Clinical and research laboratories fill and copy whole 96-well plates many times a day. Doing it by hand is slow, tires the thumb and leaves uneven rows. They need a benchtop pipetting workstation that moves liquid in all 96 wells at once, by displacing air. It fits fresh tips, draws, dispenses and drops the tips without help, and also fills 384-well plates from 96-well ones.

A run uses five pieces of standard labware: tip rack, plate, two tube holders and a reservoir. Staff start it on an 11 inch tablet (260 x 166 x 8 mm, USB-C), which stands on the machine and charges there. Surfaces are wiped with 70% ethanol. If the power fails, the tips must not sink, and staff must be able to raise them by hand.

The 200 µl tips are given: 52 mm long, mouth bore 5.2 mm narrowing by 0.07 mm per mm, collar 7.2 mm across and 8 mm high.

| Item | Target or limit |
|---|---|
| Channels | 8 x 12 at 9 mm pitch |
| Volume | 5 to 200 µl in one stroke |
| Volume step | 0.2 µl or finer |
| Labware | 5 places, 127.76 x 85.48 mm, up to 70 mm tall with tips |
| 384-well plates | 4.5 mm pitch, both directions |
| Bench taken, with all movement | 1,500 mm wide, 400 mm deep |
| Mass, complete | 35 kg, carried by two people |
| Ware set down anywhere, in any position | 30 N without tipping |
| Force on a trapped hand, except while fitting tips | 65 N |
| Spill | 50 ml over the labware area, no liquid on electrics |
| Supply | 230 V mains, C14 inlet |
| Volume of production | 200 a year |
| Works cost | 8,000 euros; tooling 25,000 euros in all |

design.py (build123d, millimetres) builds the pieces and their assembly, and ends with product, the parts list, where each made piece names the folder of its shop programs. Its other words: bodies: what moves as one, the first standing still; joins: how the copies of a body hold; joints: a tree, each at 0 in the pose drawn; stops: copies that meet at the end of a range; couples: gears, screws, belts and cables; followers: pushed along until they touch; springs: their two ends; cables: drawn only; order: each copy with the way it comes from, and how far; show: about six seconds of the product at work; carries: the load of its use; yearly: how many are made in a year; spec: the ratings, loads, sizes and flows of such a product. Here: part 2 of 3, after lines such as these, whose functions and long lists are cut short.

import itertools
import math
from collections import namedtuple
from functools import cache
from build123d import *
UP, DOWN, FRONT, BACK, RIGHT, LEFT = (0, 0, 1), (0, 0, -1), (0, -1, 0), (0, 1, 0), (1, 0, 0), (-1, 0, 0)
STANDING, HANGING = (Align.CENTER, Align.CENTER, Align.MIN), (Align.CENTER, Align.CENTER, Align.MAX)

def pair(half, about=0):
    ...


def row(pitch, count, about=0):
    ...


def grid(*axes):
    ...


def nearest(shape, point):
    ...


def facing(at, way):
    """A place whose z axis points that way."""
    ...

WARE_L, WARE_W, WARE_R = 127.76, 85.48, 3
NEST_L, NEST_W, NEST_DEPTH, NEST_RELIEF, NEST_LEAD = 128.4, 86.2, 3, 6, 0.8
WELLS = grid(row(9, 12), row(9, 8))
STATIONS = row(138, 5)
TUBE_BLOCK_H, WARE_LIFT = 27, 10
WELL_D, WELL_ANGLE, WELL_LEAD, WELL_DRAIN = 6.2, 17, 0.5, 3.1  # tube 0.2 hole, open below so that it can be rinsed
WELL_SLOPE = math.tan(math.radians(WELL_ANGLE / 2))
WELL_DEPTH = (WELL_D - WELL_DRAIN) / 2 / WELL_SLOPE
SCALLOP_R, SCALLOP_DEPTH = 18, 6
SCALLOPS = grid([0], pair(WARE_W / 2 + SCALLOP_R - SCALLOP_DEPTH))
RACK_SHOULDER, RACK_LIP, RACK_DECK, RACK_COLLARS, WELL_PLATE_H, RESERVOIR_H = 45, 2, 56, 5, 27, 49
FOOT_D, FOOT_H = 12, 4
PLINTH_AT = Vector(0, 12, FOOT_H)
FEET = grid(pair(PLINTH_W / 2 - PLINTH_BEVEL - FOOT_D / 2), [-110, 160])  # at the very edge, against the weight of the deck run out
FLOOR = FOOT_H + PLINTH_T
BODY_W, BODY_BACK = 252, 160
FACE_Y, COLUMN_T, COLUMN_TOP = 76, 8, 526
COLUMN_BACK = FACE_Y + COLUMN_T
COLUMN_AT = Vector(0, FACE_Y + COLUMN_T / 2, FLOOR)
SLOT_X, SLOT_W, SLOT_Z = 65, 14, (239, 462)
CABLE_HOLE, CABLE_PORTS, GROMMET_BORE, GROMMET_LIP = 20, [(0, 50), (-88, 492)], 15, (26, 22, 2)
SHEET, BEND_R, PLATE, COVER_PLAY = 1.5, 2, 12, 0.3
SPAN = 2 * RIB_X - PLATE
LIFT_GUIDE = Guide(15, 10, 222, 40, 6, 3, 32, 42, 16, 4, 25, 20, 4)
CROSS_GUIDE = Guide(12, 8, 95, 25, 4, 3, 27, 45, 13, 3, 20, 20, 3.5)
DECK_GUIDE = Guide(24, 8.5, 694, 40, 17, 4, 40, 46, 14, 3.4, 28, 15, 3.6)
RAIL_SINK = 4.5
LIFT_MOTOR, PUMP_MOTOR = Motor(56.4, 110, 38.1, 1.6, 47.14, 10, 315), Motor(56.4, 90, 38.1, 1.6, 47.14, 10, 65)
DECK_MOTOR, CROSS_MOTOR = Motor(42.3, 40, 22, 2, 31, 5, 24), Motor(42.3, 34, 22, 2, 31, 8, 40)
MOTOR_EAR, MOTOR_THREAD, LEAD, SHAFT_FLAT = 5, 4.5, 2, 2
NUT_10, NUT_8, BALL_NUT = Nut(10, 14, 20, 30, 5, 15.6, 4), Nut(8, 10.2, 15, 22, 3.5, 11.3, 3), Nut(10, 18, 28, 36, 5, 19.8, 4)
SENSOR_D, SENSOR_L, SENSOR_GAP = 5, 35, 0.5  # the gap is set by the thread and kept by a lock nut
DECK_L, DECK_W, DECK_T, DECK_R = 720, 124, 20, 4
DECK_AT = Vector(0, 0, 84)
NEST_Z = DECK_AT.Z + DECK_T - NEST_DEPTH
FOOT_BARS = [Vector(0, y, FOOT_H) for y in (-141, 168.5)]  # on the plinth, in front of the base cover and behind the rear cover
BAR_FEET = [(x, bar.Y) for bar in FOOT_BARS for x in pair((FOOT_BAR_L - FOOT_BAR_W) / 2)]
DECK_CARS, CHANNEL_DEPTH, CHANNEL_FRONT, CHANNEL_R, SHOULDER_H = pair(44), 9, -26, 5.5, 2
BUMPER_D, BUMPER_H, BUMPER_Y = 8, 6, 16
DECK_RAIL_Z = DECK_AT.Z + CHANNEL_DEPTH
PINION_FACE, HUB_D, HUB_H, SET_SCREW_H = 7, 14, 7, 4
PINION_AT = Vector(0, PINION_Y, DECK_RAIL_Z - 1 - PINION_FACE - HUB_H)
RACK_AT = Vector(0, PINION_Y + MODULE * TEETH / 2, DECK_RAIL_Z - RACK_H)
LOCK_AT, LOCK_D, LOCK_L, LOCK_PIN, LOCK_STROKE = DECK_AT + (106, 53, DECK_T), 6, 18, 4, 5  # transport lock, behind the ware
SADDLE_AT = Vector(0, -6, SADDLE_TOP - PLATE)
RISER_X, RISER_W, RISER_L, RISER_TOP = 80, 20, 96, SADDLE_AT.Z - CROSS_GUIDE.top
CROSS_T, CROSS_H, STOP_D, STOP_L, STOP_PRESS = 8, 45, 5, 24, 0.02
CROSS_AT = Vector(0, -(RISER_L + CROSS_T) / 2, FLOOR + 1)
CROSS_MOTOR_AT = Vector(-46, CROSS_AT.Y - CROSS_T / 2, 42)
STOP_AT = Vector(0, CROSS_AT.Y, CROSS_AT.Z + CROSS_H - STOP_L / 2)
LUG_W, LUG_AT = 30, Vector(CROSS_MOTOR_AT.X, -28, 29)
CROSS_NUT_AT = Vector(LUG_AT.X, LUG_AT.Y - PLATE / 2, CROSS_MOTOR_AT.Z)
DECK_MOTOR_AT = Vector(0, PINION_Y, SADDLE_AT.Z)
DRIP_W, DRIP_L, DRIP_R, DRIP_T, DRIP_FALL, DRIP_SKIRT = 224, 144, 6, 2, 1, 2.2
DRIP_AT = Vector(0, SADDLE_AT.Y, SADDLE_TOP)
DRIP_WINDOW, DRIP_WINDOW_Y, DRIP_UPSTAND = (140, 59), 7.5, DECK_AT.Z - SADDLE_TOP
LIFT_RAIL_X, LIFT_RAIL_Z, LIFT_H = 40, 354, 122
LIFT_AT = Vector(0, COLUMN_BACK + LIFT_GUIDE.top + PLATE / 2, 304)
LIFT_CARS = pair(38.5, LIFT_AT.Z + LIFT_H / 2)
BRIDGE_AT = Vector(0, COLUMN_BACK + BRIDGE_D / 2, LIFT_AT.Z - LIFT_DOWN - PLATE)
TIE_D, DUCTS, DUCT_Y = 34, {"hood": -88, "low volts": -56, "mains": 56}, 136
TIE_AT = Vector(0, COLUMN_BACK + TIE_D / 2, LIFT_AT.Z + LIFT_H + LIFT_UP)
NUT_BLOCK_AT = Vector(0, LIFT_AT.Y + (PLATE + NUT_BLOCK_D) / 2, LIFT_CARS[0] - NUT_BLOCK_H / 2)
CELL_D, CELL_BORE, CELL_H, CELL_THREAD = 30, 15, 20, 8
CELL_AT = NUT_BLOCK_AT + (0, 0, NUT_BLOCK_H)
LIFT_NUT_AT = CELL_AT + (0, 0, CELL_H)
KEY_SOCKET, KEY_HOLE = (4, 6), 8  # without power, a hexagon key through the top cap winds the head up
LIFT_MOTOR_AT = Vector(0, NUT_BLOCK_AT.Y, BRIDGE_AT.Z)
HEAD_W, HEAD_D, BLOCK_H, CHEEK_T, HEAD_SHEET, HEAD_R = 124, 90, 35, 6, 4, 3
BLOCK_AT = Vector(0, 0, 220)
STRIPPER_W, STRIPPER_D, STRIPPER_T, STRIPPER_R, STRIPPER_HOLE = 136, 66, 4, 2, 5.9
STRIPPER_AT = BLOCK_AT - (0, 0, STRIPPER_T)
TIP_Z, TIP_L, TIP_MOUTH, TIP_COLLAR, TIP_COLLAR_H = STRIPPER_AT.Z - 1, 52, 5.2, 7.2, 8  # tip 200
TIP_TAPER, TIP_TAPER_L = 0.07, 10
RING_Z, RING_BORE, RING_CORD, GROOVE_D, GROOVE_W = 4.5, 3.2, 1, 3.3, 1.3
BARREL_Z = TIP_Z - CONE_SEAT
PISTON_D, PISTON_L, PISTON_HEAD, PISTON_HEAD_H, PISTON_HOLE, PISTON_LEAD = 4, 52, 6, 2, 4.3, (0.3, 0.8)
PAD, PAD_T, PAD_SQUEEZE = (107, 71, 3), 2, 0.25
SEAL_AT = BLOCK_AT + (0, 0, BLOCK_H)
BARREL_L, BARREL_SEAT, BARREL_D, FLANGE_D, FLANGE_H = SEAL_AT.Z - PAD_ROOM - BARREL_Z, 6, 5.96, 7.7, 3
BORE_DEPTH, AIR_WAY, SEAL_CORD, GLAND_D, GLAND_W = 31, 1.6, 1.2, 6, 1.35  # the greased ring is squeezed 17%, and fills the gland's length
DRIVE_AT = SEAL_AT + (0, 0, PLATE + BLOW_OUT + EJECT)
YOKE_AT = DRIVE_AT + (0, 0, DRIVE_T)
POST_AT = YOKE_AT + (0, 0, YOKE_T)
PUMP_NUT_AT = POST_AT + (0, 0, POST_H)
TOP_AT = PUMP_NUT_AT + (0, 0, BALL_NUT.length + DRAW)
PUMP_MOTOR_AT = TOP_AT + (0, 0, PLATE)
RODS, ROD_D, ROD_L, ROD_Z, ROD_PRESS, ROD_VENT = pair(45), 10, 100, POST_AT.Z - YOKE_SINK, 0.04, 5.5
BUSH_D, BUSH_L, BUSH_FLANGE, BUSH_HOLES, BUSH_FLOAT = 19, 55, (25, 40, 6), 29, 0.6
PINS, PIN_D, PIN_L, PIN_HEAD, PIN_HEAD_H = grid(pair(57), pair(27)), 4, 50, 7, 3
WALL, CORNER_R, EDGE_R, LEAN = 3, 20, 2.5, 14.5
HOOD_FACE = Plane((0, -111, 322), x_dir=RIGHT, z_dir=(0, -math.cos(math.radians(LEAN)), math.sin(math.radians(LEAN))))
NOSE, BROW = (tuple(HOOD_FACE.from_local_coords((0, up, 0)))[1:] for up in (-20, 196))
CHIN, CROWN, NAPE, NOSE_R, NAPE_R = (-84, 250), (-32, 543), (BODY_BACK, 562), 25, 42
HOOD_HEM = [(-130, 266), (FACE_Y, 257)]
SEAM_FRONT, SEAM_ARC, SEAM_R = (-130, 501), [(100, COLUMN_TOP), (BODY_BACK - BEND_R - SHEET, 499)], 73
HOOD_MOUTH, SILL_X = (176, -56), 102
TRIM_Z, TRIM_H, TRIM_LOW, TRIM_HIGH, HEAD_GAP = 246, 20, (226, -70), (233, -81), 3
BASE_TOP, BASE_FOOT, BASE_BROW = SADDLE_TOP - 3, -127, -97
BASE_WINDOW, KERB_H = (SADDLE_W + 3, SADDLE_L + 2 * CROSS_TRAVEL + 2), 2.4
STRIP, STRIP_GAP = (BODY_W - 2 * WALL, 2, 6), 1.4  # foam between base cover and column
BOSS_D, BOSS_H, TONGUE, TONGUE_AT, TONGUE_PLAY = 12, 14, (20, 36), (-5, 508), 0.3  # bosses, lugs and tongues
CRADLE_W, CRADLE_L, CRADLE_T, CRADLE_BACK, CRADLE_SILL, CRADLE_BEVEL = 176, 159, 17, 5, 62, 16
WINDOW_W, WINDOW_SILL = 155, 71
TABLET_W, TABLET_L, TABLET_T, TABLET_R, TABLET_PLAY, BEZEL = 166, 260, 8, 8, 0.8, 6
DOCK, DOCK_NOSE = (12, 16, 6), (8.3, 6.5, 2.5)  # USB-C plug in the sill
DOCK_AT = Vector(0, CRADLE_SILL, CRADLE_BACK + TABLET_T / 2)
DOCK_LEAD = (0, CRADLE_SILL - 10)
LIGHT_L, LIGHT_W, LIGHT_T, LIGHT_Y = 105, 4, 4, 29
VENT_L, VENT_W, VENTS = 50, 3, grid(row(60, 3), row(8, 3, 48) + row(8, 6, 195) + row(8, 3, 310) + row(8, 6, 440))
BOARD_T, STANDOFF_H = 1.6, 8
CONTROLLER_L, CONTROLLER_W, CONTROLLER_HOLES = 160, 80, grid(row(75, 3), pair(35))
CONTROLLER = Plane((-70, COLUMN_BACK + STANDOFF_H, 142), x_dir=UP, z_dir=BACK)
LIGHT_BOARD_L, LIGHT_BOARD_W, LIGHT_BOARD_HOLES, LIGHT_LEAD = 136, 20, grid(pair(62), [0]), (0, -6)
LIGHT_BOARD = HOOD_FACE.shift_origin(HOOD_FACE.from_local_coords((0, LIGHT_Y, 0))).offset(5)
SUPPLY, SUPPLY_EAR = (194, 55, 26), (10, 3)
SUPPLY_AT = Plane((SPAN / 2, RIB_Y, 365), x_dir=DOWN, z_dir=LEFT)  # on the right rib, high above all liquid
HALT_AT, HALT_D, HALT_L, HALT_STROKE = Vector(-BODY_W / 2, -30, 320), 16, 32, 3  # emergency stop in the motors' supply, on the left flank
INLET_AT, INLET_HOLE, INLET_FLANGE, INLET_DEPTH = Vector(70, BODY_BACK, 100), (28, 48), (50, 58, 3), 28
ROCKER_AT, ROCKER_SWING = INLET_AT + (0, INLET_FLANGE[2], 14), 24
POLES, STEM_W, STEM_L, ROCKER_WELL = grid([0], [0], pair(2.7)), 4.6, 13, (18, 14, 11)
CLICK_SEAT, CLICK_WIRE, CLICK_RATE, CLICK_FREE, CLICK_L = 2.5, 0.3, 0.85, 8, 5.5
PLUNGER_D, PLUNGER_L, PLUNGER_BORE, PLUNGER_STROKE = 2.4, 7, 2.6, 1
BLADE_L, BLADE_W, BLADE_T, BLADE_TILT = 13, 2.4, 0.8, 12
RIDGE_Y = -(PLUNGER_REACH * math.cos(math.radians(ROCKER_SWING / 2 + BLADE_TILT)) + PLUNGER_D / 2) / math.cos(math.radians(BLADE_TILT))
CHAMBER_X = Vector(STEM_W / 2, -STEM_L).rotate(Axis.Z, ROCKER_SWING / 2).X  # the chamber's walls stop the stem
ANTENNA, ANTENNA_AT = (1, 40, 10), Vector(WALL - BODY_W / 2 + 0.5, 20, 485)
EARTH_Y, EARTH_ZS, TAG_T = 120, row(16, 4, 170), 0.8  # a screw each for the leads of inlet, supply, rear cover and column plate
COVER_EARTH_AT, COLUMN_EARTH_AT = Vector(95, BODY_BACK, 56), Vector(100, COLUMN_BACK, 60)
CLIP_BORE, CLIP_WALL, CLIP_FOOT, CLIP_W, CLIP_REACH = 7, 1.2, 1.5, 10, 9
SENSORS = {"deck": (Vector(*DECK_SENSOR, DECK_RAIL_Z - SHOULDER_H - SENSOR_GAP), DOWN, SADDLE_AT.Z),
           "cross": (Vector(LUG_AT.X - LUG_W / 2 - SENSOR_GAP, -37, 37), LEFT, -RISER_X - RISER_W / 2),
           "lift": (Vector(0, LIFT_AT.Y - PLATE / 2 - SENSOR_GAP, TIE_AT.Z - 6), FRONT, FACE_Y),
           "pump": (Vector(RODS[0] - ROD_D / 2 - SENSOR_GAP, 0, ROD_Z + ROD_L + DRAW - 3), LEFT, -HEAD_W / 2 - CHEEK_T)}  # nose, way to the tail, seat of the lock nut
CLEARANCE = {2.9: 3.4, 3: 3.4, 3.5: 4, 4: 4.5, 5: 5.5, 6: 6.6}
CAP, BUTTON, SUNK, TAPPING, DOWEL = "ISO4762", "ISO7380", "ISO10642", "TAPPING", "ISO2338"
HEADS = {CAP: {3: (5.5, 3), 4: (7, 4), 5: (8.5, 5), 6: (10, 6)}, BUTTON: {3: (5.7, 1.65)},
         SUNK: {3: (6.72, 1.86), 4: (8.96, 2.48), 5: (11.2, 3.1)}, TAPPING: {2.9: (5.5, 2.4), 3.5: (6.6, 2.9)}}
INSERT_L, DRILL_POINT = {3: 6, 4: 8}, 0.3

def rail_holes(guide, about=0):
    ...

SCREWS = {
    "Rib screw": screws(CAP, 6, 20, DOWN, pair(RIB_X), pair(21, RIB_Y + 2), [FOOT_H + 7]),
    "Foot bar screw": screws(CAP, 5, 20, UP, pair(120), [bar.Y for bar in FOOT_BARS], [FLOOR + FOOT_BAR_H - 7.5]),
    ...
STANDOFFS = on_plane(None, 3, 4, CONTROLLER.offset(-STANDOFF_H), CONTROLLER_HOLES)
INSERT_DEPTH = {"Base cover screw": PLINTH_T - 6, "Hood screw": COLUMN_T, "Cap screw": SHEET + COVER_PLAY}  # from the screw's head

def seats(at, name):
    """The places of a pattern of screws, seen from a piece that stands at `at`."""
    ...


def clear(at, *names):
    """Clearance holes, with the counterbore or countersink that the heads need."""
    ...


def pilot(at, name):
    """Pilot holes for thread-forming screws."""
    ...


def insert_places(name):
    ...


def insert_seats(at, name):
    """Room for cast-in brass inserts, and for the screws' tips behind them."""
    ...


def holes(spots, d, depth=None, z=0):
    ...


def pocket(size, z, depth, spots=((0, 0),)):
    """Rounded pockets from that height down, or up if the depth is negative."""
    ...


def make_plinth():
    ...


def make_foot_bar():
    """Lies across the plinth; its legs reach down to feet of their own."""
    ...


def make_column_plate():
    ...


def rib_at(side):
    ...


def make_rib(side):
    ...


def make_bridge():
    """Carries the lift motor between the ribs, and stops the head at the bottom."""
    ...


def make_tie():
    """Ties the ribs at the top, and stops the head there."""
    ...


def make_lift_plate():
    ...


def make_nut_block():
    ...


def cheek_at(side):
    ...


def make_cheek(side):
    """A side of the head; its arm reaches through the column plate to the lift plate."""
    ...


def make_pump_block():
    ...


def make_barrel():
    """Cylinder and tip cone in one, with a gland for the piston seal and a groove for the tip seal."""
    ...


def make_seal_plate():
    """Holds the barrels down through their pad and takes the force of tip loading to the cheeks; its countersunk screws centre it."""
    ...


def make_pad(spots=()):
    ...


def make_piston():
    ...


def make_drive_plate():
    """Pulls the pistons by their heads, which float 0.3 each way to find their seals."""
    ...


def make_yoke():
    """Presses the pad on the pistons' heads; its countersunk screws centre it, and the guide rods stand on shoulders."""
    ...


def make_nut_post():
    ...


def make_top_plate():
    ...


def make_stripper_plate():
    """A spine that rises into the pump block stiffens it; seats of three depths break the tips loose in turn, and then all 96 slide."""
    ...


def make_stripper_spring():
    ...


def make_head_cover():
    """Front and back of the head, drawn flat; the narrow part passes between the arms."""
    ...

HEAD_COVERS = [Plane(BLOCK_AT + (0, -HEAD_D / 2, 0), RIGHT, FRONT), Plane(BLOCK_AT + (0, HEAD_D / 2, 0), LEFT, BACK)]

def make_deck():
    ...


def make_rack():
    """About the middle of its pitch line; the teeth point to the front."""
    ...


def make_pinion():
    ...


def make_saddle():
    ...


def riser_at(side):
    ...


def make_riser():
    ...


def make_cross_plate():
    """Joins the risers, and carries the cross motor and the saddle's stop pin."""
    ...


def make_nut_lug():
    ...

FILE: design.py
def make_drip_plate():
    """A roof over the stage: it falls from an upstand round the carriages to a skirt outside the base cover's kerb"""
    middle, upstand = (0, DRIP_WINDOW_Y - DRIP_AT.Y), (*(side + 2 * DRIP_T for side in DRIP_WINDOW), 2 * DRIP_T)
    lock = (LOCK_AT.X, LOCK_AT.Y - DRIP_AT.Y)
    with BuildPart() as plate:
        with BuildSketch(Plane.XY.offset(DRIP_T)) as rim:
            RectangleRounded(DRIP_W, DRIP_L, DRIP_R)
        with BuildSketch(Plane.XY.offset(DRIP_T + DRIP_FALL)) as crown:
            with Locations(middle):
                RectangleRounded(*upstand)
        loft(ruled=True)
        extrude(rim.sketch, amount=-DRIP_T - DRIP_SKIRT)
        extrude(crown.sketch, amount=DRIP_UPSTAND - DRIP_T - DRIP_FALL)
        pocket((DRIP_W - 2 * DRIP_T, DRIP_L - 2 * DRIP_T, DRIP_R - DRIP_T), 0, DRIP_SKIRT)
        pocket((*DRIP_WINDOW, DRIP_T), 0, -DRIP_UPSTAND, [middle])
        with seats(DRIP_AT, "Drip plate screw"):
            Cylinder(BOSS_D / 2, DRIP_T, align=HANGING)
        with Locations((*lock, -DRIP_SKIRT)):
            Cylinder(LOCK_PIN / 2 + WALL - 0.5, DRIP_SKIRT + DRIP_T + DRIP_FALL, align=STANDING)
        holes([lock], LOCK_PIN + 0.4)
        clear(DRIP_AT, "Drip plate screw")
    return plate.part


def make_tube_block():
    mouth, drain, lead = WELL_D / 2, WELL_DRAIN / 2, WELL_LEAD / (1 - WELL_SLOPE)
    well = turned((0, 0), (mouth + WELL_LEAD, 0), (mouth - lead * WELL_SLOPE, -lead), (drain, -WELL_DEPTH), (drain, -TUBE_BLOCK_H), (0, -TUBE_BLOCK_H))
    with BuildPart() as block:
        with BuildSketch():
            RectangleRounded(WARE_L, WARE_W, WARE_R)
        extrude(amount=TUBE_BLOCK_H)
        holes(SCALLOPS, 2 * SCALLOP_R, TUBE_BLOCK_H - NEST_DEPTH, TUBE_BLOCK_H)
        with Locations(Pos(0, 0, TUBE_BLOCK_H)), Locations(*WELLS):
            add(well, mode=Mode.SUBTRACT)
    return block.part


# ---------------------------------------------------------------- covers, drawn about the foot of the head's axis

ORIGIN = Vector(0, 0, 0)


@cache
def upper_form(inset):
    """The body that hood and cap are cut from; with an inset, the room inside."""
    with BuildPart() as form:
        with BuildSketch(Plane.YZ) as side:
            Polygon(CHIN, (BODY_BACK, CHIN[1]), NAPE, CROWN, BROW, NOSE, align=None)
            fillet([nearest(side, NOSE), nearest(side, BROW)], NOSE_R)
            fillet(nearest(side, NAPE), NAPE_R)
            if inset:
                offset(amount=-inset, kind=Kind.INTERSECTION)
        extrude(amount=BODY_W / 2 - inset, both=True)
        flanks = [edge for face in form.faces().filter_by(Axis.X) for edge in face.edges()]
        fillet([edge for edge in flanks if edge.center().Y < CROWN[0]], CORNER_R - inset)
        if not inset:
            fillet(form.faces().filter_by(lambda f: f.normal_at().Z > 0.99)[0].edges().sort_by(Axis.Y)[0], EDGE_R)
    return form.part


@cache
def under_seam():
    """All that lies under the cap's lower edge."""
    far = BODY_BACK + 10
    with BuildPart() as zone:
        with BuildSketch(Plane.YZ):
            with BuildLine():
                Polyline(SEAM_ARC[1], (far, SEAM_ARC[1][1]), (far, 0), (SEAM_FRONT[0], 0), SEAM_FRONT, (FACE_Y, COLUMN_TOP), SEAM_ARC[0])
                RadiusArc(*SEAM_ARC, SEAM_R)
            make_face()
        extrude(amount=BODY_W, both=True)
    return zone.part


def over_hem(rise=0):
    """All that lies over the hood's lower edge, in front of the column."""
    (front, high), (back, low) = HOOD_HEM
    with BuildPart() as zone:
        with BuildSketch(Plane.YZ):
            Polygon((front, high + rise), (back, low + rise), (back, NAPE[1]), (front, NAPE[1]), align=None)
        extrude(amount=BODY_W, both=True)
    return zone.part


def notch(width, front, low, high):
    """An opening from `front` back to the column."""
    with Locations((0, front + FACE_Y, low)):
        Box(width, 2 * FACE_Y, high - low, align=STANDING, mode=Mode.SUBTRACT)


def make_hood():
    x, _, low = SCREWS["Hood screw"].places[-2].position
    high = SCREWS["Hood screw"].places[-1].position.Z
    with BuildPart() as hood:
        add(upper_form(0))
        add(upper_form(WALL) & over_hem(WALL), mode=Mode.SUBTRACT)
        with Locations(*grid(pair(x), [0], [low + BOSS_D / 2])):  # sills along the floor
            Box(BOSS_D, BODY_W, 2 * BOSS_D, align=HANGING)
        with Locations(*grid(pair((x - BOSS_D / 2 + BODY_W / 2) / 2), [FACE_Y - BOSS_H / 2], [high])):  # lugs at the top
            Box(BODY_W / 2 - x + BOSS_D / 2, BOSS_H, BOSS_D)
        add(upper_form(0) & over_hem() & under_seam(), mode=Mode.INTERSECT)
        notch(*HOOD_MOUTH, TRIM_Z, TRIM_Z + 30)
        insert_seats(ORIGIN, "Hood screw")
        pilot(ORIGIN, "Trim screw")
        clear(ORIGIN, "Cradle screw")
        holes([LIGHT_BOARD.location * Pos(LIGHT_LEAD), HOOD_FACE.location * Pos(DOCK_LEAD)], 12, 12)
        holes([facing(HALT_AT, LEFT)], HALT_D + 0.3, WALL)
    return hood.part


def make_top_cap():
    """Lugs reach down inside the rear cover, and tongues inside the hood"""
    x, y, z = SCREWS["Cap screw"].places[-1].position
    tongues = grid(pair(x - 2 * WALL - TONGUE_PLAY), [TONGUE_AT[0]], [TONGUE_AT[1]])
    with BuildPart() as cap:
        add(upper_form(0))
        add(upper_form(WALL), mode=Mode.SUBTRACT)
        with Locations(*tongues):
            Box(3 * WALL, *TONGUE, align=STANDING)
        add(under_seam(), mode=Mode.SUBTRACT)
        with Locations(*tongues):
            Box(2 * WALL, *TONGUE, align=STANDING)
        with Locations(*grid(pair(x - INSERT_DEPTH["Cap screw"] - BOSS_D / 2), [y + 1], [z - BOSS_D / 2])):
            Box(BOSS_D, BOSS_D, 42, align=STANDING)
        insert_seats(ORIGIN, "Cap screw")
        holes([LIFT_MOTOR_AT], KEY_HOLE)
    return cap.part


def trim_form(inset):
    with BuildPart() as form:
        for z, (width, front) in ((TRIM_Z, TRIM_LOW), (TRIM_Z + TRIM_H, TRIM_HIGH)):
            with BuildSketch(Plane.XY.offset(z + inset)):
                with Locations((0, front + inset)):
                    RectangleRounded(width - 2 * inset, BODY_BACK - front, CORNER_R - inset, align=(Align.CENTER, Align.MIN))
        loft(ruled=True)
        split(bisect_by=Plane.XZ.offset(-FACE_Y))
    return form.part


def make_trim():
    """A collar lines its opening higher than the head's lower edge rises, so that no finger gets between them"""
    width, depth = HEAD_W + 2 * (CHEEK_T + HEAD_GAP), HEAD_D + 2 * (HEAD_SHEET + HEAD_GAP)
    with BuildPart() as trim:
        add(trim_form(0))
        add(trim_form(WALL), mode=Mode.SUBTRACT)
        with Locations(*((p.position.X, p.position.Y, TRIM_Z) for p in SCREWS["Trim screw"].places)):
            Cylinder(BOSS_D / 2 + 1, TRIM_H, align=STANDING)
        add(over_hem(), mode=Mode.SUBTRACT)
        with BuildSketch(Plane.XY.offset(TRIM_Z)):
            RectangleRounded(width + 2 * WALL, depth + 2 * WALL, HEAD_GAP + WALL)
        extrude(amount=TRIM_H)
        pocket((width, depth, HEAD_GAP), TRIM_Z, -TRIM_H)
        pocket((CHEEK_T + 3, 4 * WALL, 1), TRIM_Z + WALL, -TRIM_H, grid(pair(SLOT_X), [depth / 2]))
        clear(ORIGIN, "Trim screw")
    return trim.part


def base_form(inset):
    shift = inset / math.cos(math.atan((BASE_BROW - BASE_FOOT) / (BASE_TOP - FLOOR)))
    brow = BASE_BROW + shift - inset * (BASE_BROW - BASE_FOOT) / (BASE_TOP - FLOOR)
    with BuildPart() as form:
        with BuildSketch(Plane.YZ):
            Polygon((BASE_FOOT + shift, FLOOR), (FACE_Y, FLOOR), (FACE_Y, BASE_TOP - inset), (brow, BASE_TOP - inset), align=None)
        extrude(amount=BODY_W / 2 - inset, both=True)
        fillet([edge for face in form.faces().filter_by(Axis.X) for edge in face.edges().sort_by(Axis.Y)[:1]], CORNER_R - inset)
        if not inset:
            fillet(form.faces().sort_by(Axis.Z)[-1].edges().sort_by(Axis.Y)[:-1], EDGE_R)
    return form.part


def make_base_cover():
    with BuildPart() as cover:
        add(base_form(0))
        add(base_form(WALL), mode=Mode.SUBTRACT)
        for place in SCREWS["Base cover screw"].places:
            x, y, _ = place.position
            with Locations((x + math.copysign(3, x), y, FLOOR)):
                Box(BOSS_D + 6, BOSS_D, BASE_TOP - WALL - FLOOR, align=STANDING)
        with BuildSketch(Plane.XY.offset(BASE_TOP)):  # kerb round the saddle
            with Locations((0, SADDLE_AT.Y)):
                RectangleRounded(*(side + 2 * WALL for side in BASE_WINDOW), 1 + WALL)
        extrude(amount=KERB_H)
        pocket((*BASE_WINDOW, 1), BASE_TOP + KERB_H, KERB_H + WALL, [(0, SADDLE_AT.Y)])
        with Locations((0, FACE_Y - STRIP_GAP - WALL / 2, BASE_TOP)):  # flange for the foam strip
            Box(STRIP[0], WALL, STRIP[2] + 1, align=HANGING)
        notch(STRIP[0], FACE_Y - STRIP_GAP, BASE_TOP - WALL, BASE_TOP)
        insert_seats(ORIGIN, "Base cover screw")
    return cover.part


def make_rear_cover():
    with BuildPart() as cover:
        with BuildSketch(Plane.XY.offset(FLOOR)):
            with Locations((0, BODY_BACK)):
                RectangleRounded(BODY_W, BODY_BACK, BEND_R + SHEET, align=(Align.CENTER, Align.MAX))
            with Locations((0, BODY_BACK - SHEET)):
                RectangleRounded(BODY_W - 2 * SHEET, BODY_BACK, BEND_R, align=(Align.CENTER, Align.MAX), mode=Mode.SUBTRACT)
        extrude(amount=COLUMN_TOP - FLOOR)
        split(bisect_by=Plane.XZ.offset(-COLUMN_BACK), keep=Keep.BOTTOM)
        add(under_seam(), mode=Mode.INTERSECT)
        with BuildSketch(Plane.XZ.offset(-BODY_BACK)):
            with Locations(*VENTS):
                SlotOverall(VENT_L, VENT_W)
            with Locations((INLET_AT.X, INLET_AT.Z)):
                Rectangle(*INLET_HOLE)
            with Locations(*((p.position.X, p.position.Z) for p in SCREWS["Inlet screw"].places)):
                Circle(CLEARANCE[3] / 2)
            with Locations((COVER_EARTH_AT.X, COVER_EARTH_AT.Z)):
                Circle(2)
        extrude(amount=SHEET, mode=Mode.SUBTRACT)
        clear(ORIGIN, "Rear cover screw", "Cap screw")
    return cover.part


def make_cradle():
    """Drawn on the hood's face: y up the slope, z out of it."""
    lower = (Align.CENTER, Align.MIN, Align.MIN)
    with BuildPart() as cradle:
        with BuildSketch(Plane.YZ):
            Polygon((0, 0), (CRADLE_L, 0), (CRADLE_L, CRADLE_T), (CRADLE_BEVEL, CRADLE_T), align=None)
        extrude(amount=CRADLE_W / 2, both=True)
        fillet([edge for edge in cradle.edges() if edge.center().Z > 0 and edge.center().Y < CRADLE_L], EDGE_R)
        with Locations((0, CRADLE_SILL, CRADLE_BACK)):
            Box(TABLET_W + TABLET_PLAY, CRADLE_L, TABLET_T + TABLET_PLAY, align=lower, mode=Mode.SUBTRACT)
        with Locations((0, WINDOW_SILL, CRADLE_BACK)):
            Box(WINDOW_W, CRADLE_L, CRADLE_T, align=lower, mode=Mode.SUBTRACT)
        with Locations((0, CRADLE_BEVEL + 1, 0)):  # room for the light board
            Box(LIGHT_BOARD_L + 6, CRADLE_SILL - CRADLE_BEVEL - 1 - WALL, CRADLE_T - LIGHT_T, align=lower, mode=Mode.SUBTRACT)
        with Locations((0, LIGHT_Y, CRADLE_T - 1)), Locations(*LIGHT_BOARD_HOLES):
            Cylinder(4, CRADLE_T - 1 - 5 - BOARD_T, align=HANGING)
        with Locations((0, CRADLE_SILL - DOCK[1] - WALL, 0)):  # seat of the plug
            Box(DOCK[0] + 2 * WALL, DOCK[1], CRADLE_T - LIGHT_T, align=lower)
        with Locations(DOCK_AT):
            Box(DOCK[0] + 0.2, DOCK[1], DOCK[2] + 0.2, align=(Align.CENTER, Align.MAX, Align.CENTER), mode=Mode.SUBTRACT)
        holes([DOCK_LEAD], 8, DOCK_AT.Z)
        with BuildSketch(Plane.XY.offset(CRADLE_T)):
            with Locations((0, LIGHT_Y)):
                SlotOverall(LIGHT_L + 0.2, LIGHT_W + 0.2)
        extrude(amount=-LIGHT_T, mode=Mode.SUBTRACT)
        pilot(HOOD_FACE, "Cradle screw")
        pilot(HOOD_FACE, "Light board screw")
    return cradle.part


def make_light_bar():
    with BuildPart() as bar:
        with BuildSketch():
            SlotOverall(LIGHT_L, LIGHT_W)
        extrude(amount=LIGHT_T)
    return bar.part


def bare_board(length, width, spots):
    with BuildPart() as board:
        Box(length, width, BOARD_T, align=STANDING)
        holes(spots, 3.2)
    return board.part


def make_controller():
    return bare_board(CONTROLLER_L, CONTROLLER_W, CONTROLLER_HOLES)


def make_light_board():
    return bare_board(LIGHT_BOARD_L, LIGHT_BOARD_W, LIGHT_BOARD_HOLES)


# ---------------------------------------------------------------- bought parts

def turned(*profile):
    with BuildPart() as part:
        with BuildSketch(Plane.XZ):
            Polygon(*profile, align=None)
        revolve(axis=Axis.Z)
    return part.part


def make_sleeve(bore, outside, low, high):
    return turned((bore / 2, low), (outside / 2, low), (outside / 2, high), (bore / 2, high))


def make_pin(d, length):
    return turned((0, 0), (0.4 * d, 0), (d / 2, 0.1 * d), (d / 2, length - 0.1 * d), (0.4 * d, length), (0, length))


def make_hexagon(bore, flats, high):
    with BuildPart() as nut:
        with BuildSketch():
            RegularPolygon(flats / 2, 6, major_radius=False)
            Circle(bore / 2, mode=Mode.SUBTRACT)
        extrude(amount=high)
    return nut.part


@cache
def make_screw(kind, d, length):
    if kind == DOWEL:
        return make_pin(d, length)
    head, high = HEADS[kind][d]
    shank = [(0, -length), (d / 2, -length)]
    rim = {SUNK: [(d / 2, -high), (head / 2, 0), (0, 0)], CAP: [(d / 2, 0), (head / 2, 0), (head / 2, high), (0, high)]}
    dome = [(d / 2, 0), (head / 2, 0), (head / 2, high / 4), (head / 3.5, high), (0, high)]
    with BuildPart() as screw:
        add(turned(*shank, *rim.get(kind, dome)))
        with BuildSketch(Plane.XY.offset(0 if kind == SUNK else high)):
            RegularPolygon(d * (0.42 if kind == CAP else 0.32), 6, major_radius=False)
        extrude(amount=-0.55 * high, mode=Mode.SUBTRACT)
    return screw.part


def make_o_ring(bore, cord):
    return Torus((bore + cord) / 2, cord / 2)


def rail_section(guide, play=0):
    with BuildSketch() as section:
        Rectangle(guide.width + 2 * play, guide.height + play, align=(Align.CENTER, Align.MIN))
        with Locations(*grid(pair(guide.width / 2 + play), [guide.height - 2.5])):
            Rectangle(2, 2 - 2 * play, mode=Mode.SUBTRACT)
    return section.sketch


def make_rail(guide):
    with BuildPart() as rail:
        with BuildSketch(Plane.YZ):
            add(rail_section(guide))
        extrude(amount=guide.length / 2, both=True)
        with Locations(*grid(rail_holes(guide), [0], [guide.height])):
            CounterBoreHole(guide.screw / 2 + 0.25, guide.screw, RAIL_SINK)
    return rail.part


def carriage_holes(guide):
    return grid(pair(guide.along / 2), pair(guide.across / 2))


def make_carriage(guide):
    with BuildPart() as carriage:
        with BuildSketch(Plane.YZ):
            with Locations((0, guide.gap)):
                Rectangle(guide.car_w, guide.top - guide.gap, align=(Align.CENTER, Align.MIN))
            add(rail_section(guide, 0.02), mode=Mode.SUBTRACT)
        extrude(amount=guide.car_l / 2, both=True)
        holes(carriage_holes(guide), 3, guide.thread, guide.top)
    return carriage.part


def motor_holes(motor):
    return grid(pair(motor.holes / 2), pair(motor.holes / 2))


def make_motor(motor):
    """The face is at z = 0, the shaft along +z."""
    with BuildPart() as stator:
        Box(motor.size, motor.size, motor.length, align=HANGING)
        if motor.size > 50:
            with Locations(Pos(0, 0, -MOTOR_EAR)), Locations(*motor_holes(motor)):
                Box(10, 10, motor.length, align=HANGING, mode=Mode.SUBTRACT)
            holes(motor_holes(motor), 5)
        else:
            chamfer(stator.edges().filter_by(Axis.Z), 4)
            holes(motor_holes(motor), 3, MOTOR_THREAD)
        Cylinder(motor.pilot / 2, motor.pilot_h, align=STANDING)
        Hole(motor.shaft / 2 + 0.02, motor.length - 5)
    return stator.part


def make_shaft(motor):
    with BuildPart() as shaft:
        with Locations((0, 0, motor.reach)):
            Cylinder(motor.shaft / 2, motor.reach + motor.length - 5.1, align=HANGING)
        if motor is DECK_MOTOR:
            with Locations((SHAFT_FLAT + 1, 0, motor.reach)):
                Box(2, motor.shaft, 15, align=HANGING, mode=Mode.SUBTRACT)
        if motor is LIFT_MOTOR:
            with BuildSketch(Plane.XY.offset(motor.reach)):
                RegularPolygon(KEY_SOCKET[0] / 2, 6, major_radius=False)
            extrude(amount=-KEY_SOCKET[1], mode=Mode.SUBTRACT)
    return shaft.part


def make_lead_nut(nut):
    """The flange stands on z = 0; the body runs through it, downward."""
    with BuildPart() as part:
        Cylinder(nut.flange / 2, nut.thick, align=STANDING)
        Cylinder(nut.body / 2, nut.length - nut.thick, align=HANGING)
        Hole(nut.bore / 2)
        holes(grid(pair(nut.holes / 2), pair(nut.holes / 2)), CLEARANCE[nut.screw])
    return part.part


def make_load_cell():
    with BuildPart() as cell:
        add(make_sleeve(CELL_BORE, CELL_D, 0, CELL_H))
        for z in (0, CELL_H):
            holes(motor_holes(NUT_10), NUT_10.screw, CELL_THREAD, z)
    return cell.part


def make_lock_body():
    """Index plunger, about the face that it is screwed into."""
    with BuildPart() as body:
        add(make_hexagon(LOCK_PIN + 0.04, 8, 4))
        add(make_sleeve(LOCK_PIN + 0.04, LOCK_D, -LOCK_L, 0))
    return body.part


def make_lock_pin():
    """Pulled out, in its rest position."""
    tip, knob = 0.5 - DECK_T, 4 + LOCK_STROKE
    return turned((0, tip), (LOCK_PIN / 2 - 0.5, tip), (LOCK_PIN / 2, tip + 0.5), (LOCK_PIN / 2, knob), (4.5, knob), (4.5, knob + 5), (6, knob + 7), (6, knob + 10), (0, knob + 10))


def make_halt_switch():
    """About the face of its panel."""
    return turned((0, -HALT_L), (HALT_D / 2, -HALT_L), (HALT_D / 2, 0), (11, 0), (11, 6), (5.05, 6), (5.05, -8), (0, -8))


def make_halt_button():
    return turned((0, HALT_STROKE - 8), (5, HALT_STROKE - 8), (5, 10), (15, 10), (15, 15), (11, 18), (0, 19))


def make_dock_nose(play=0):
    with BuildPart() as nose:
        with BuildSketch(Plane.XZ):
            SlotOverall(DOCK_NOSE[0] + play, DOCK_NOSE[2] + play)
        extrude(amount=-DOCK_NOSE[1] - play)
    return nose.part


def make_dock_plug():
    with BuildPart() as plug:
        Box(*DOCK, align=(Align.CENTER, Align.MAX, Align.CENTER))
        add(make_dock_nose())
    return plug.part


def make_bush():
    with BuildPart() as bush:
        with BuildSketch():
            SlotOverall(BUSH_FLANGE[1], BUSH_FLANGE[0], rotation=90)
        extrude(amount=BUSH_FLANGE[2])
        Cylinder(BUSH_D / 2, BUSH_L - BUSH_FLANGE[2], align=HANGING)
        Hole(ROD_D / 2 + 0.02)
        holes(grid([0], pair(BUSH_HOLES / 2)), CLEARANCE[4])
    return bush.part


def make_shoulder_screw():
    with BuildPart() as pin:
        add(turned((0, -STRIPPER_T), (1.5, -STRIPPER_T), (1.5, 0), (PIN_D / 2, 0), (PIN_D / 2, PIN_L), (PIN_HEAD / 2, PIN_L),
                   (PIN_HEAD / 2, PIN_L + PIN_HEAD_H), (0, PIN_L + PIN_HEAD_H)))
        with BuildSketch(Plane.XY.offset(PIN_L + PIN_HEAD_H)):
            RegularPolygon(1, 6, major_radius=False)
        extrude(amount=-2, mode=Mode.SUBTRACT)
    return pin.part


def make_standoff():
    with BuildPart() as standoff:
        add(make_hexagon(3, 5.5, STANDOFF_H))
        Cylinder(1.5, 2, align=STANDING)
        Cylinder(1.5, STANDOFFS.length, align=HANGING)
    return standoff.part


def make_grommet(panel):
    bore, groove, (flange, barb, thick) = GROMMET_BORE / 2, CABLE_HOLE / 2, GROMMET_LIP
    return turned((bore, -thick), (flange / 2, -thick), (flange / 2, 0), (groove, 0), (groove, panel), (barb / 2, panel), (groove - 0.5, panel + thick), (bore, panel + thick))


CLIP_EYE = (-CLIP_REACH, 0, CLIP_BORE / 2 + CLIP_WALL - CLIP_FOOT)


def make_clip():
    """About the seat of its screw's head."""
    with BuildPart() as clip:
        with Locations((-2, 0, 0)):
            Box(CLIP_REACH + CLIP_W / 2, CLIP_W, CLIP_FOOT, align=HANGING)
        with Locations(Pos(CLIP_EYE) * Rot(90, 0, 0)):
            Cylinder(CLIP_BORE / 2 + CLIP_WALL, CLIP_W)
            Cylinder(CLIP_BORE / 2, CLIP_W, mode=Mode.SUBTRACT)
        holes([(0, 0)], CLEARANCE[3], CLIP_FOOT)
    return clip.part


def make_supply():
    length, width, height = SUPPLY
    with BuildPart() as supply:
        Box(length, width, SUPPLY_EAR[1], align=STANDING)
        Box(length - 2 * SUPPLY_EAR[0], width, height, align=STANDING)
        clear(SUPPLY_AT, "Supply screw")
    return supply.part


def ridge(half, under=0):
    """The line of the contact blade's top, or one so far under it, about the rocker's pivot."""
    return [(x, RIDGE_Y - under - abs(x) * math.tan(math.radians(BLADE_TILT))) for x in row(half, 3)]


def make_inlet():
    """C14 socket, the well of the rocker and the chamber of its stem; drawn as it stands in the rear cover."""
    width, height, thick = INLET_FLANGE
    blade = make_contact_blade()
    with BuildPart() as inlet:
        with Locations((0, thick / 2, 0)):
            Box(width, thick, height)
        with Locations((0, -INLET_DEPTH / 2, 0)):
            Box(INLET_HOLE[0] - 0.4, INLET_DEPTH, INLET_HOLE[1] - 0.4)
        with Locations((0, thick, -12)):
            Box(24.5, 34, 16.5, mode=Mode.SUBTRACT)
        with Locations((-7, -6.5, -14), (7, -6.5, -14), (0, -6.5, -10)):
            Box(2, 15, 4)
        with BuildSketch(Plane(ROCKER_AT - INLET_AT, RIGHT, UP)):
            Polygon(*ridge(CHAMBER_X, BLADE_T), (CHAMBER_X, 0), (-CHAMBER_X, 0), align=None)
        extrude(amount=ROCKER_WELL[2] / 2, both=True, mode=Mode.SUBTRACT)
        with Locations(ROCKER_AT - INLET_AT):
            Box(*ROCKER_WELL, mode=Mode.SUBTRACT)
            Cylinder(1, 13)
            with Locations(*POLES):
                add(blade, mode=Mode.SUBTRACT)
        clear(INLET_AT, "Inlet screw")
    return inlet.part


def in_stem(depth):
    """A place in each of the stem's bores, so far from the pivot."""
    return [Pos(pole) * facing((0, -depth, 0), FRONT) for pole in POLES]


def make_rocker():
    with BuildPart() as rocker:
        with BuildSketch():
            Polygon((-8, -2), (8, -2), (8, 5), (0, 3), (-8, 5), align=None)
            Rectangle(STEM_W, STEM_L, align=(Align.CENTER, Align.MAX))
            Circle(1.05, mode=Mode.SUBTRACT)
        extrude(amount=5.4, both=True)
        with Locations(*in_stem(CLICK_SEAT)):
            Cylinder(PLUNGER_BORE / 2, STEM_L, align=STANDING, mode=Mode.SUBTRACT)
    return rocker.part


def make_rocker_plunger():
    with BuildPart() as plunger:
        Cylinder(PLUNGER_D / 2, PLUNGER_L - PLUNGER_D / 2, align=STANDING)
        with Locations((0, 0, PLUNGER_L - PLUNGER_D / 2)):
            Sphere(PLUNGER_D / 2)
    return plunger.part


def make_contact_blade():
    with BuildPart() as blade:
        with BuildSketch():
            Polygon(*ridge(BLADE_L / 2, BLADE_T), *reversed(ridge(BLADE_L / 2)), align=None)
        extrude(amount=BLADE_W / 2, both=True)
    return blade.part


def make_screen():
    with BuildPart() as screen:
        with Locations((0, TABLET_L / 2, TABLET_T)):
            Box(TABLET_W - 2 * BEZEL, TABLET_L - 2 * (WINDOW_SILL - CRADLE_SILL), 1, align=HANGING)
    return screen.part


def make_tablet():
    with BuildPart() as tablet:
        with BuildSketch():
            RectangleRounded(TABLET_W, TABLET_L, TABLET_R, align=(Align.CENTER, Align.MIN))
        extrude(amount=TABLET_T)
        fillet(tablet.edges().filter_by(Plane.XY), 1.5)
        add([make_screen(), Pos(0, 0, TABLET_T / 2) * make_dock_nose(0.06)], mode=Mode.SUBTRACT)
    return tablet.part


def make_tip():
    """Its mouth is at z = 0."""
    return turned((TIP_MOUTH / 2, 0), (TIP_COLLAR / 2, 0), (TIP_COLLAR / 2, -TIP_COLLAR_H), (2.85, -TIP_COLLAR_H), (2.7, -21), (1.9, -25), (0.55, -TIP_L),
                  (0.25, -TIP_L), (1.5, -25), (2.25, -21), ((TIP_MOUTH - TIP_TAPER * TIP_TAPER_L) / 2, -TIP_TAPER_L))


def make_tip_rack():
    with BuildPart() as rack:
        with BuildSketch():
            RectangleRounded(WARE_L, WARE_W, WARE_R)
        extrude(amount=3)
        with BuildSketch(Plane.XY.offset(3)):
            RectangleRounded(124, 83, WARE_R)
        extrude(amount=RACK_SHOULDER - 3, taper=1.5)
        for size, height in (((119, 78), RACK_LIP), ((110, 74), RACK_DECK - RACK_SHOULDER)):
            with BuildSketch(Plane.XY.offset(RACK_SHOULDER)):
                RectangleRounded(*size, 2)
            extrude(amount=height)
        with Locations(Pos(0, 0, RACK_DECK)), Locations(*WELLS):
            Cylinder(3.7, RACK_COLLARS, align=STANDING)
        Box(118, 77, RACK_SHOULDER - 2, align=STANDING, mode=Mode.SUBTRACT)
        Box(106.5, 70.5, RACK_DECK - 2, align=STANDING, mode=Mode.SUBTRACT)
        holes(WELLS, 5.8)  # tip hole 200
    return rack.part


def make_well_plate():
    """24 square wells at twice the tips' pitch: four tips enter each."""
    wells = grid(row(18, 6), row(18, 4))
    with BuildPart() as plate:
        with BuildSketch():
            RectangleRounded(WARE_L, WARE_W, WARE_R)
        extrude(amount=2.4)
        with BuildSketch():
            RectangleRounded(124.5, 82.3, WARE_R)
        extrude(amount=WELL_PLATE_H)
        Box(121.5, 79.3, WELL_PLATE_H - 1.5, align=STANDING, mode=Mode.SUBTRACT)
        with Locations((0, 0, 1.5)):
            Box(109, 73, WELL_PLATE_H - 2, align=STANDING)
        pocket((17, 17, 1.5), WELL_PLATE_H, WELL_PLATE_H - 2.5, wells)
    return plate.part


def make_reservoir():
    with BuildPart() as box:
        with BuildSketch():
            RectangleRounded(WARE_L, WARE_W, 2)
        extrude(amount=RESERVOIR_H)
        offset(amount=-1.5, openings=box.faces().sort_by(Axis.Z)[-1])
    return box.part


# ---------------------------------------------------------------- assembly

def copies(piece, places):
    return [place * piece for place in places]


def fitted(name):
    return copies(make_screw(*SCREWS[name][:3]), SCREWS[name].places)


def inserts(name):
    d = SCREWS[name].d
    return copies(make_sleeve(d, d + 1, -INSERT_L[d], 0), insert_places(name))


def channels(z, spots=WELLS):
    return [Pos(x, y, z) for x, y in spots]


def lift_guide(x, z):
    return Plane((x, COLUMN_BACK, z), x_dir=UP, z_dir=BACK).location


def lock_nut_place(nose, way, seat):
    return facing([seat if along else v for v, along in zip(nose, way)], way)


CROSS_GUIDES = [Pos(x, 0, RISER_TOP) * Rot(0, 0, 90) for x in pair(RISER_X)]
EARTH_TAGS = [*(facing((SPAN / 2, EARTH_Y, z), LEFT) for z in EARTH_ZS), facing(COLUMN_EARTH_AT, BACK), facing(COVER_EARTH_AT - (0, SHEET, 0), FRONT)]
CLIPS = SCREWS["Head clip screw"].places + SCREWS["Column clip screw"].places
TABLET_PLACE = HOOD_FACE.location * Pos(0, CRADLE_SILL, CRADLE_BACK)
ROCKER_PLACE = Pos(ROCKER_AT) * Rot(0, 0, -ROCKER_SWING / 2)
CLICK_PLACES, PLUNGER_PLACES = ([ROCKER_PLACE * place for place in in_stem(depth)] for depth in (CLICK_SEAT, CLICK_SEAT + CLICK_L))

if __name__ == "__main__":
    assembly = Compound(children=[
        Pos(PLINTH_AT) * make_plinth(),  # Plinth-1
        *copies(turned((0, 0), (0, -FOOT_H), (0.42 * FOOT_D, -FOOT_H), (FOOT_D / 2, 0)), channels(FOOT_H, FEET + BAR_FEET)),  # Foot
        *copies(make_foot_bar(), [Pos(bar) for bar in FOOT_BARS]),  # Foot bar
        Pos(COLUMN_AT) * make_column_plate(),  # Column plate-1
        Pos(rib_at(-1)) * make_rib(-1),  # Left rib-1
        Pos(rib_at(1)) * make_rib(1),  # Right rib-1
        Pos(BRIDGE_AT) * make_bridge(),  # Bridge-1
        Pos(TIE_AT) * make_tie(),  # Tie-1
        *copies(make_rail(LIFT_GUIDE), [lift_guide(x, LIFT_RAIL_Z) for x in pair(LIFT_RAIL_X)]),  # Lift rail
        *copies(make_carriage(LIFT_GUIDE), [lift_guide(*spot) for spot in grid(pair(LIFT_RAIL_X), LIFT_CARS)]),  # Lift carriage
        Pos(LIFT_AT) * make_lift_plate(),  # Lift plate-1
        Pos(NUT_BLOCK_AT) * make_nut_block(),  # Nut block-1
        Pos(CELL_AT) * make_load_cell(),  # Load cell-1
        Pos(LIFT_NUT_AT) * make_lead_nut(NUT_10),  # Lift nut-1
        Pos(LIFT_MOTOR_AT) * make_motor(LIFT_MOTOR),  # Lift motor-1
        Pos(LIFT_MOTOR_AT) * make_shaft(LIFT_MOTOR),  # Lift lead screw-1
        Pos(cheek_at(-1)) * make_cheek(-1),  # Left cheek-1
        Pos(cheek_at(1)) * make_cheek(1),  # Right cheek-1
        Pos(BLOCK_AT) * make_pump_block(),  # Pump block-1
        *copies(make_barrel(), channels(BARREL_Z)),  # Barrel
        *copies(make_o_ring(PISTON_D, SEAL_CORD), channels(BARREL_Z + BARREL_L - GLAND_W + SEAL_CORD / 2)),  # Piston seal
        *copies(make_o_ring(RING_BORE, RING_CORD), channels(BARREL_Z + RING_Z)),  # Cone seal
        Pos(SEAL_AT - (0, 0, PAD_T)) * make_pad(WELLS),  # Barrel pad-1
        Pos(SEAL_AT) * make_seal_plate(),  # Seal plate-1
        *copies(make_piston(), channels(YOKE_AT.Z - PISTON_L)),  # Piston
        Pos(DRIVE_AT) * make_drive_plate(),  # Drive plate-1
        Pos(YOKE_AT + (0, 0, PISTON_HEAD_H - PAD_SQUEEZE)) * make_pad(),  # Piston pad-1
        Pos(YOKE_AT) * make_yoke(),  # Yoke-1
        *copies(make_pin(ROD_D, ROD_L), channels(ROD_Z, grid(RODS, [0]))),  # Guide rod
        *copies(make_bush(), channels(PUMP_MOTOR_AT.Z, grid(RODS, [0]))),  # Linear bush
        Pos(POST_AT) * make_nut_post(),  # Nut post-1
        Pos(PUMP_NUT_AT + (0, 0, BALL_NUT.thick)) * Rot(180, 0, 0) * make_lead_nut(BALL_NUT),  # Pump nut-1
        Pos(TOP_AT) * make_top_plate(),  # Top plate-1
        facing(PUMP_MOTOR_AT, DOWN) * make_motor(PUMP_MOTOR),  # Pump motor-1
        facing(PUMP_MOTOR_AT, DOWN) * make_shaft(PUMP_MOTOR),  # Pump ball screw-1

        Pos(STRIPPER_AT) * make_stripper_plate(),  # Stripper plate-1
        *copies(make_shoulder_screw(), channels(BLOCK_AT.Z, PINS)),  # Stripper pin
        *copies(make_stripper_spring(), channels(SEAL_AT.Z, PINS)),  # Stripper spring
        *copies(make_head_cover(), [plane.location for plane in HEAD_COVERS]),  # Head cover
        *copies(make_riser(), [Pos(riser_at(side)) for side in (-1, 1)]),  # Riser
        Pos(CROSS_AT) * make_cross_plate(),  # Cross plate-1
        Pos(STOP_AT) * Cylinder(STOP_D / 2, STOP_L, align=STANDING),  # Stop pin-1
        *copies(make_rail(CROSS_GUIDE), CROSS_GUIDES),  # Cross rail
        *copies(make_carriage(CROSS_GUIDE), CROSS_GUIDES),  # Cross carriage
        facing(CROSS_MOTOR_AT, BACK) * make_motor(CROSS_MOTOR),  # Cross motor-1
        facing(CROSS_MOTOR_AT, BACK) * make_shaft(CROSS_MOTOR),  # Cross lead screw-1
        facing(CROSS_NUT_AT, FRONT) * make_lead_nut(NUT_8),  # Cross nut-1
        Pos(LUG_AT) * make_nut_lug(),  # Nut lug-1
        Pos(SADDLE_AT) * make_saddle(),  # Saddle-1
        Pos(DRIP_AT) * make_drip_plate(),  # Drip plate-1
        Pos(DECK_MOTOR_AT) * make_motor(DECK_MOTOR),  # Deck motor-1
        Pos(DECK_MOTOR_AT) * Rot(0, 0, 90) * make_shaft(DECK_MOTOR),  # Deck motor shaft-1
        Pos(PINION_AT) * Rot(0, 0, 90) * make_pinion(),  # Pinion-1
        facing(PINION_AT + (0, SHAFT_FLAT + 5, SET_SCREW_H), BACK) * Cylinder(1.5, 5, align=HANGING),  # Set screw-1
        Pos(DECK_AT) * make_deck(),  # Deck-1
        Pos(RACK_AT) * make_rack(),  # Rack-1
        facing((0, 0, DECK_RAIL_Z), DOWN) * make_rail(DECK_GUIDE),  # Deck rail-1
        *copies(make_carriage(DECK_GUIDE), [facing((x, 0, DECK_RAIL_Z), DOWN) for x in DECK_CARS]),  # Deck carriage
        *copies(make_sleeve(3, BUMPER_D, -BUMPER_H, 0), SCREWS["Bumper screw"].places),  # Bumper
        Pos(LOCK_AT) * make_lock_body(),  # Lock body-1
        Pos(LOCK_AT) * make_lock_pin(),  # Lock pin-1
        Pos(ORIGIN) * make_base_cover(),  # Base cover-1
        Pos(0, FACE_Y - STRIP_GAP + STRIP[1] / 2, BASE_TOP) * Box(*STRIP, align=HANGING),  # Base seal-1
        Pos(ORIGIN) * make_hood(),  # Hood-1
        Pos(ORIGIN) * make_trim(),  # Trim-1
        Pos(ORIGIN) * make_top_cap(),  # Top cap-1
        Pos(ORIGIN) * make_rear_cover(),  # Rear cover-1
        HOOD_FACE.location * make_cradle(),  # Cradle-1
        HOOD_FACE.location * Pos(0, LIGHT_Y, CRADLE_T - LIGHT_T) * make_light_bar(),  # Light bar-1
        LIGHT_BOARD.location * make_light_board(),  # Light board-1
        CONTROLLER.location * make_controller(),  # Controller-1
        *copies(make_standoff(), STANDOFFS.places),  # Standoff
        SUPPLY_AT.location * make_supply(),  # Power supply-1
        facing(HALT_AT, LEFT) * make_halt_switch(),  # Stop switch-1
        facing(HALT_AT, LEFT) * make_halt_button(),  # Stop button-1
        facing(HALT_AT + (WALL, 0, 0), RIGHT) * make_hexagon(HALT_D, 19, 3),  # Stop switch nut-1
        HOOD_FACE.location * Pos(DOCK_AT) * make_dock_plug(),  # Dock plug-1
        Pos(ANTENNA_AT) * Box(*ANTENNA),  # Antenna-1
        Pos(INLET_AT) * make_inlet(),  # Mains inlet-1
        ROCKER_PLACE * make_rocker(),  # Mains rocker-1
        *copies(make_sleeve(PLUNGER_D - 2 * CLICK_WIRE, PLUNGER_D, 0, CLICK_L), CLICK_PLACES),  # Rocker spring
        *copies(make_rocker_plunger(), PLUNGER_PLACES),  # Rocker plunger
        *copies(make_contact_blade(), [Pos(ROCKER_AT + pole) for pole in POLES]),  # Contact blade
        *copies(make_hexagon(3, 5.5, 4), [facing(p.position - (0, INLET_FLANGE[2] + SHEET, 0), FRONT) for p in SCREWS["Inlet screw"].places]),  # Inlet nut
        facing(COVER_EARTH_AT, FRONT) * Cylinder(2, 12, align=STANDING),  # Earth stud-1
        *copies(make_sleeve(4.3, 9, 0, TAG_T), EARTH_TAGS),  # Earth tag
        facing(COVER_EARTH_AT - (0, SHEET + TAG_T, 0), FRONT) * make_hexagon(4, 7, 3.2),  # Earth nut-1
        *copies(Cylinder(SENSOR_D / 2, SENSOR_L, align=STANDING), [facing(nose, way) for nose, way, _ in SENSORS.values()]),  # Home sensor
        *copies(make_hexagon(SENSOR_D, 8, 2.7), [lock_nut_place(*sensor) for sensor in SENSORS.values()]),  # Sensor nut
        *copies(make_grommet(COLUMN_T), [facing((x, FACE_Y, z), BACK) for x, z in CABLE_PORTS]),  # Column grommet
        *copies(make_grommet(PLATE), channels(BRIDGE_AT.Z, grid(DUCTS.values(), [DUCT_Y]))),  # Bridge grommet
        *copies(make_clip(), CLIPS),  # Cable clip
        TABLET_PLACE * make_tablet(),  # Tablet-1
        TABLET_PLACE * make_screen(),  # Tablet screen-1
        *copies(make_tip(), channels(TIP_Z)),  # Tip
        Pos(STATIONS[0], 0, NEST_Z) * make_tip_rack(),  # Tip rack-1
        Pos(STATIONS[1], 0, NEST_Z) * make_well_plate(),  # Well plate-1
        *copies(make_tube_block(), channels(NEST_Z, grid(STATIONS[2:4], [0]))),  # Tube block
        Pos(STATIONS[4], 0, NEST_Z) * make_reservoir(),  # Reservoir-1
        *inserts("Base cover screw"),  # Base cover insert
        *inserts("Hood screw"),  # Hood insert
        *inserts("Cap screw"),  # Cap insert
        *fitted("Rib screw"),  # Rib screw
        *fitted("Foot bar screw"),  # Foot bar screw
        *fitted("Column screw"),  # Column screw
        *fitted("Bridge screw"),  # Bridge screw
        *fitted("Tie screw"),  # Tie screw
        *fitted("Lift rail screw"),  # Lift rail screw
        *fitted("Lift plate screw"),  # Lift plate screw
        *fitted("Nut block screw"),  # Nut block screw
        *fitted("Lift nut screw"),  # Lift nut screw
        *fitted("Lift motor screw"),  # Lift motor screw
        *fitted("Arm screw"),  # Arm screw
        *fitted("Cheek screw"),  # Cheek screw
        *fitted("Block screw"),  # Block screw
        *fitted("Yoke screw"),  # Yoke screw
        *fitted("Pump nut screw"),  # Pump nut screw
        *fitted("Pump motor screw"),  # Pump motor screw
        *fitted("Bush screw"),  # Bush screw
        *fitted("Head front screw"),  # Head front screw
        *fitted("Head back screw"),  # Head back screw
        *fitted("Riser screw"),  # Riser screw
        *fitted("Cross plate screw"),  # Cross plate screw
        *fitted("Cross rail screw"),  # Cross rail screw
        *fitted("Cross motor screw"),  # Cross motor screw
        *fitted("Cross nut screw"),  # Cross nut screw
        *fitted("Lug screw"),  # Lug screw
        *fitted("Saddle screw"),  # Saddle screw
        *fitted("Deck motor screw"),  # Deck motor screw
        *fitted("Deck carriage screw"),  # Deck carriage screw
        *fitted("Deck rail screw"),  # Deck rail screw
        *fitted("Rack screw"),  # Rack screw
        *fitted("Drip plate screw"),  # Drip plate screw
        *fitted("Base cover screw"),  # Base cover screw
        *fitted("Hood screw"),  # Hood screw
        *fitted("Trim screw"),  # Trim screw
        *fitted("Rear cover screw"),  # Rear cover screw
        *fitted("Cap screw"),  # Cap screw
        *fitted("Cradle screw"),  # Cradle screw
        *fitted("Light board screw"),  # Light board screw
        *fitted("Controller screw"),  # Controller screw
        *fitted("Supply screw"),  # Supply screw
        *fitted("Inlet screw"),  # Inlet screw
        *fitted("Earth screw"),  # Earth screw
        *fitted("Column earth screw"),  # Column earth screw
        *fitted("Head clip screw"),  # Head clip screw
        *fitted("Column clip screw"),  # Column clip screw
        *fitted("Load cell screw"),  # Load cell screw
        *fitted("Bumper screw"),  # Bumper screw
        *fitted("Rib dowel"),  # Rib dowel
        *fitted("Riser dowel"),  # Riser dowel
        *fitted("Rail dowel"),  # Rail dowel
        *fitted("Carriage dowel"),  # Carriage dowel
        *fitted("Arm dowel"),  # Arm dowel
    ])

# ---------------------------------------------------------------- product

ALU, PU, STEEL = "aluminium 6061-T6", "cast polyurethane", "stainless steel 303"
WHITE, BLUE = "#ececec paint", "#2b4f8e paint"
STAINLESS = {"material": "stainless steel 304", "finish": "stainless steel"}
INLET = ("mains inlet IEC C14 250 V 10 A with fuse T2.5 A and two-pole rocker switch, operating force 4 N, "
         f"its plungers on springs of wire {CLICK_WIRE}, free length {CLICK_FREE}, {CLICK_RATE} N/mm")
TABLET = "11 inch tablet computer with Bluetooth, its own battery and a USB-C socket"
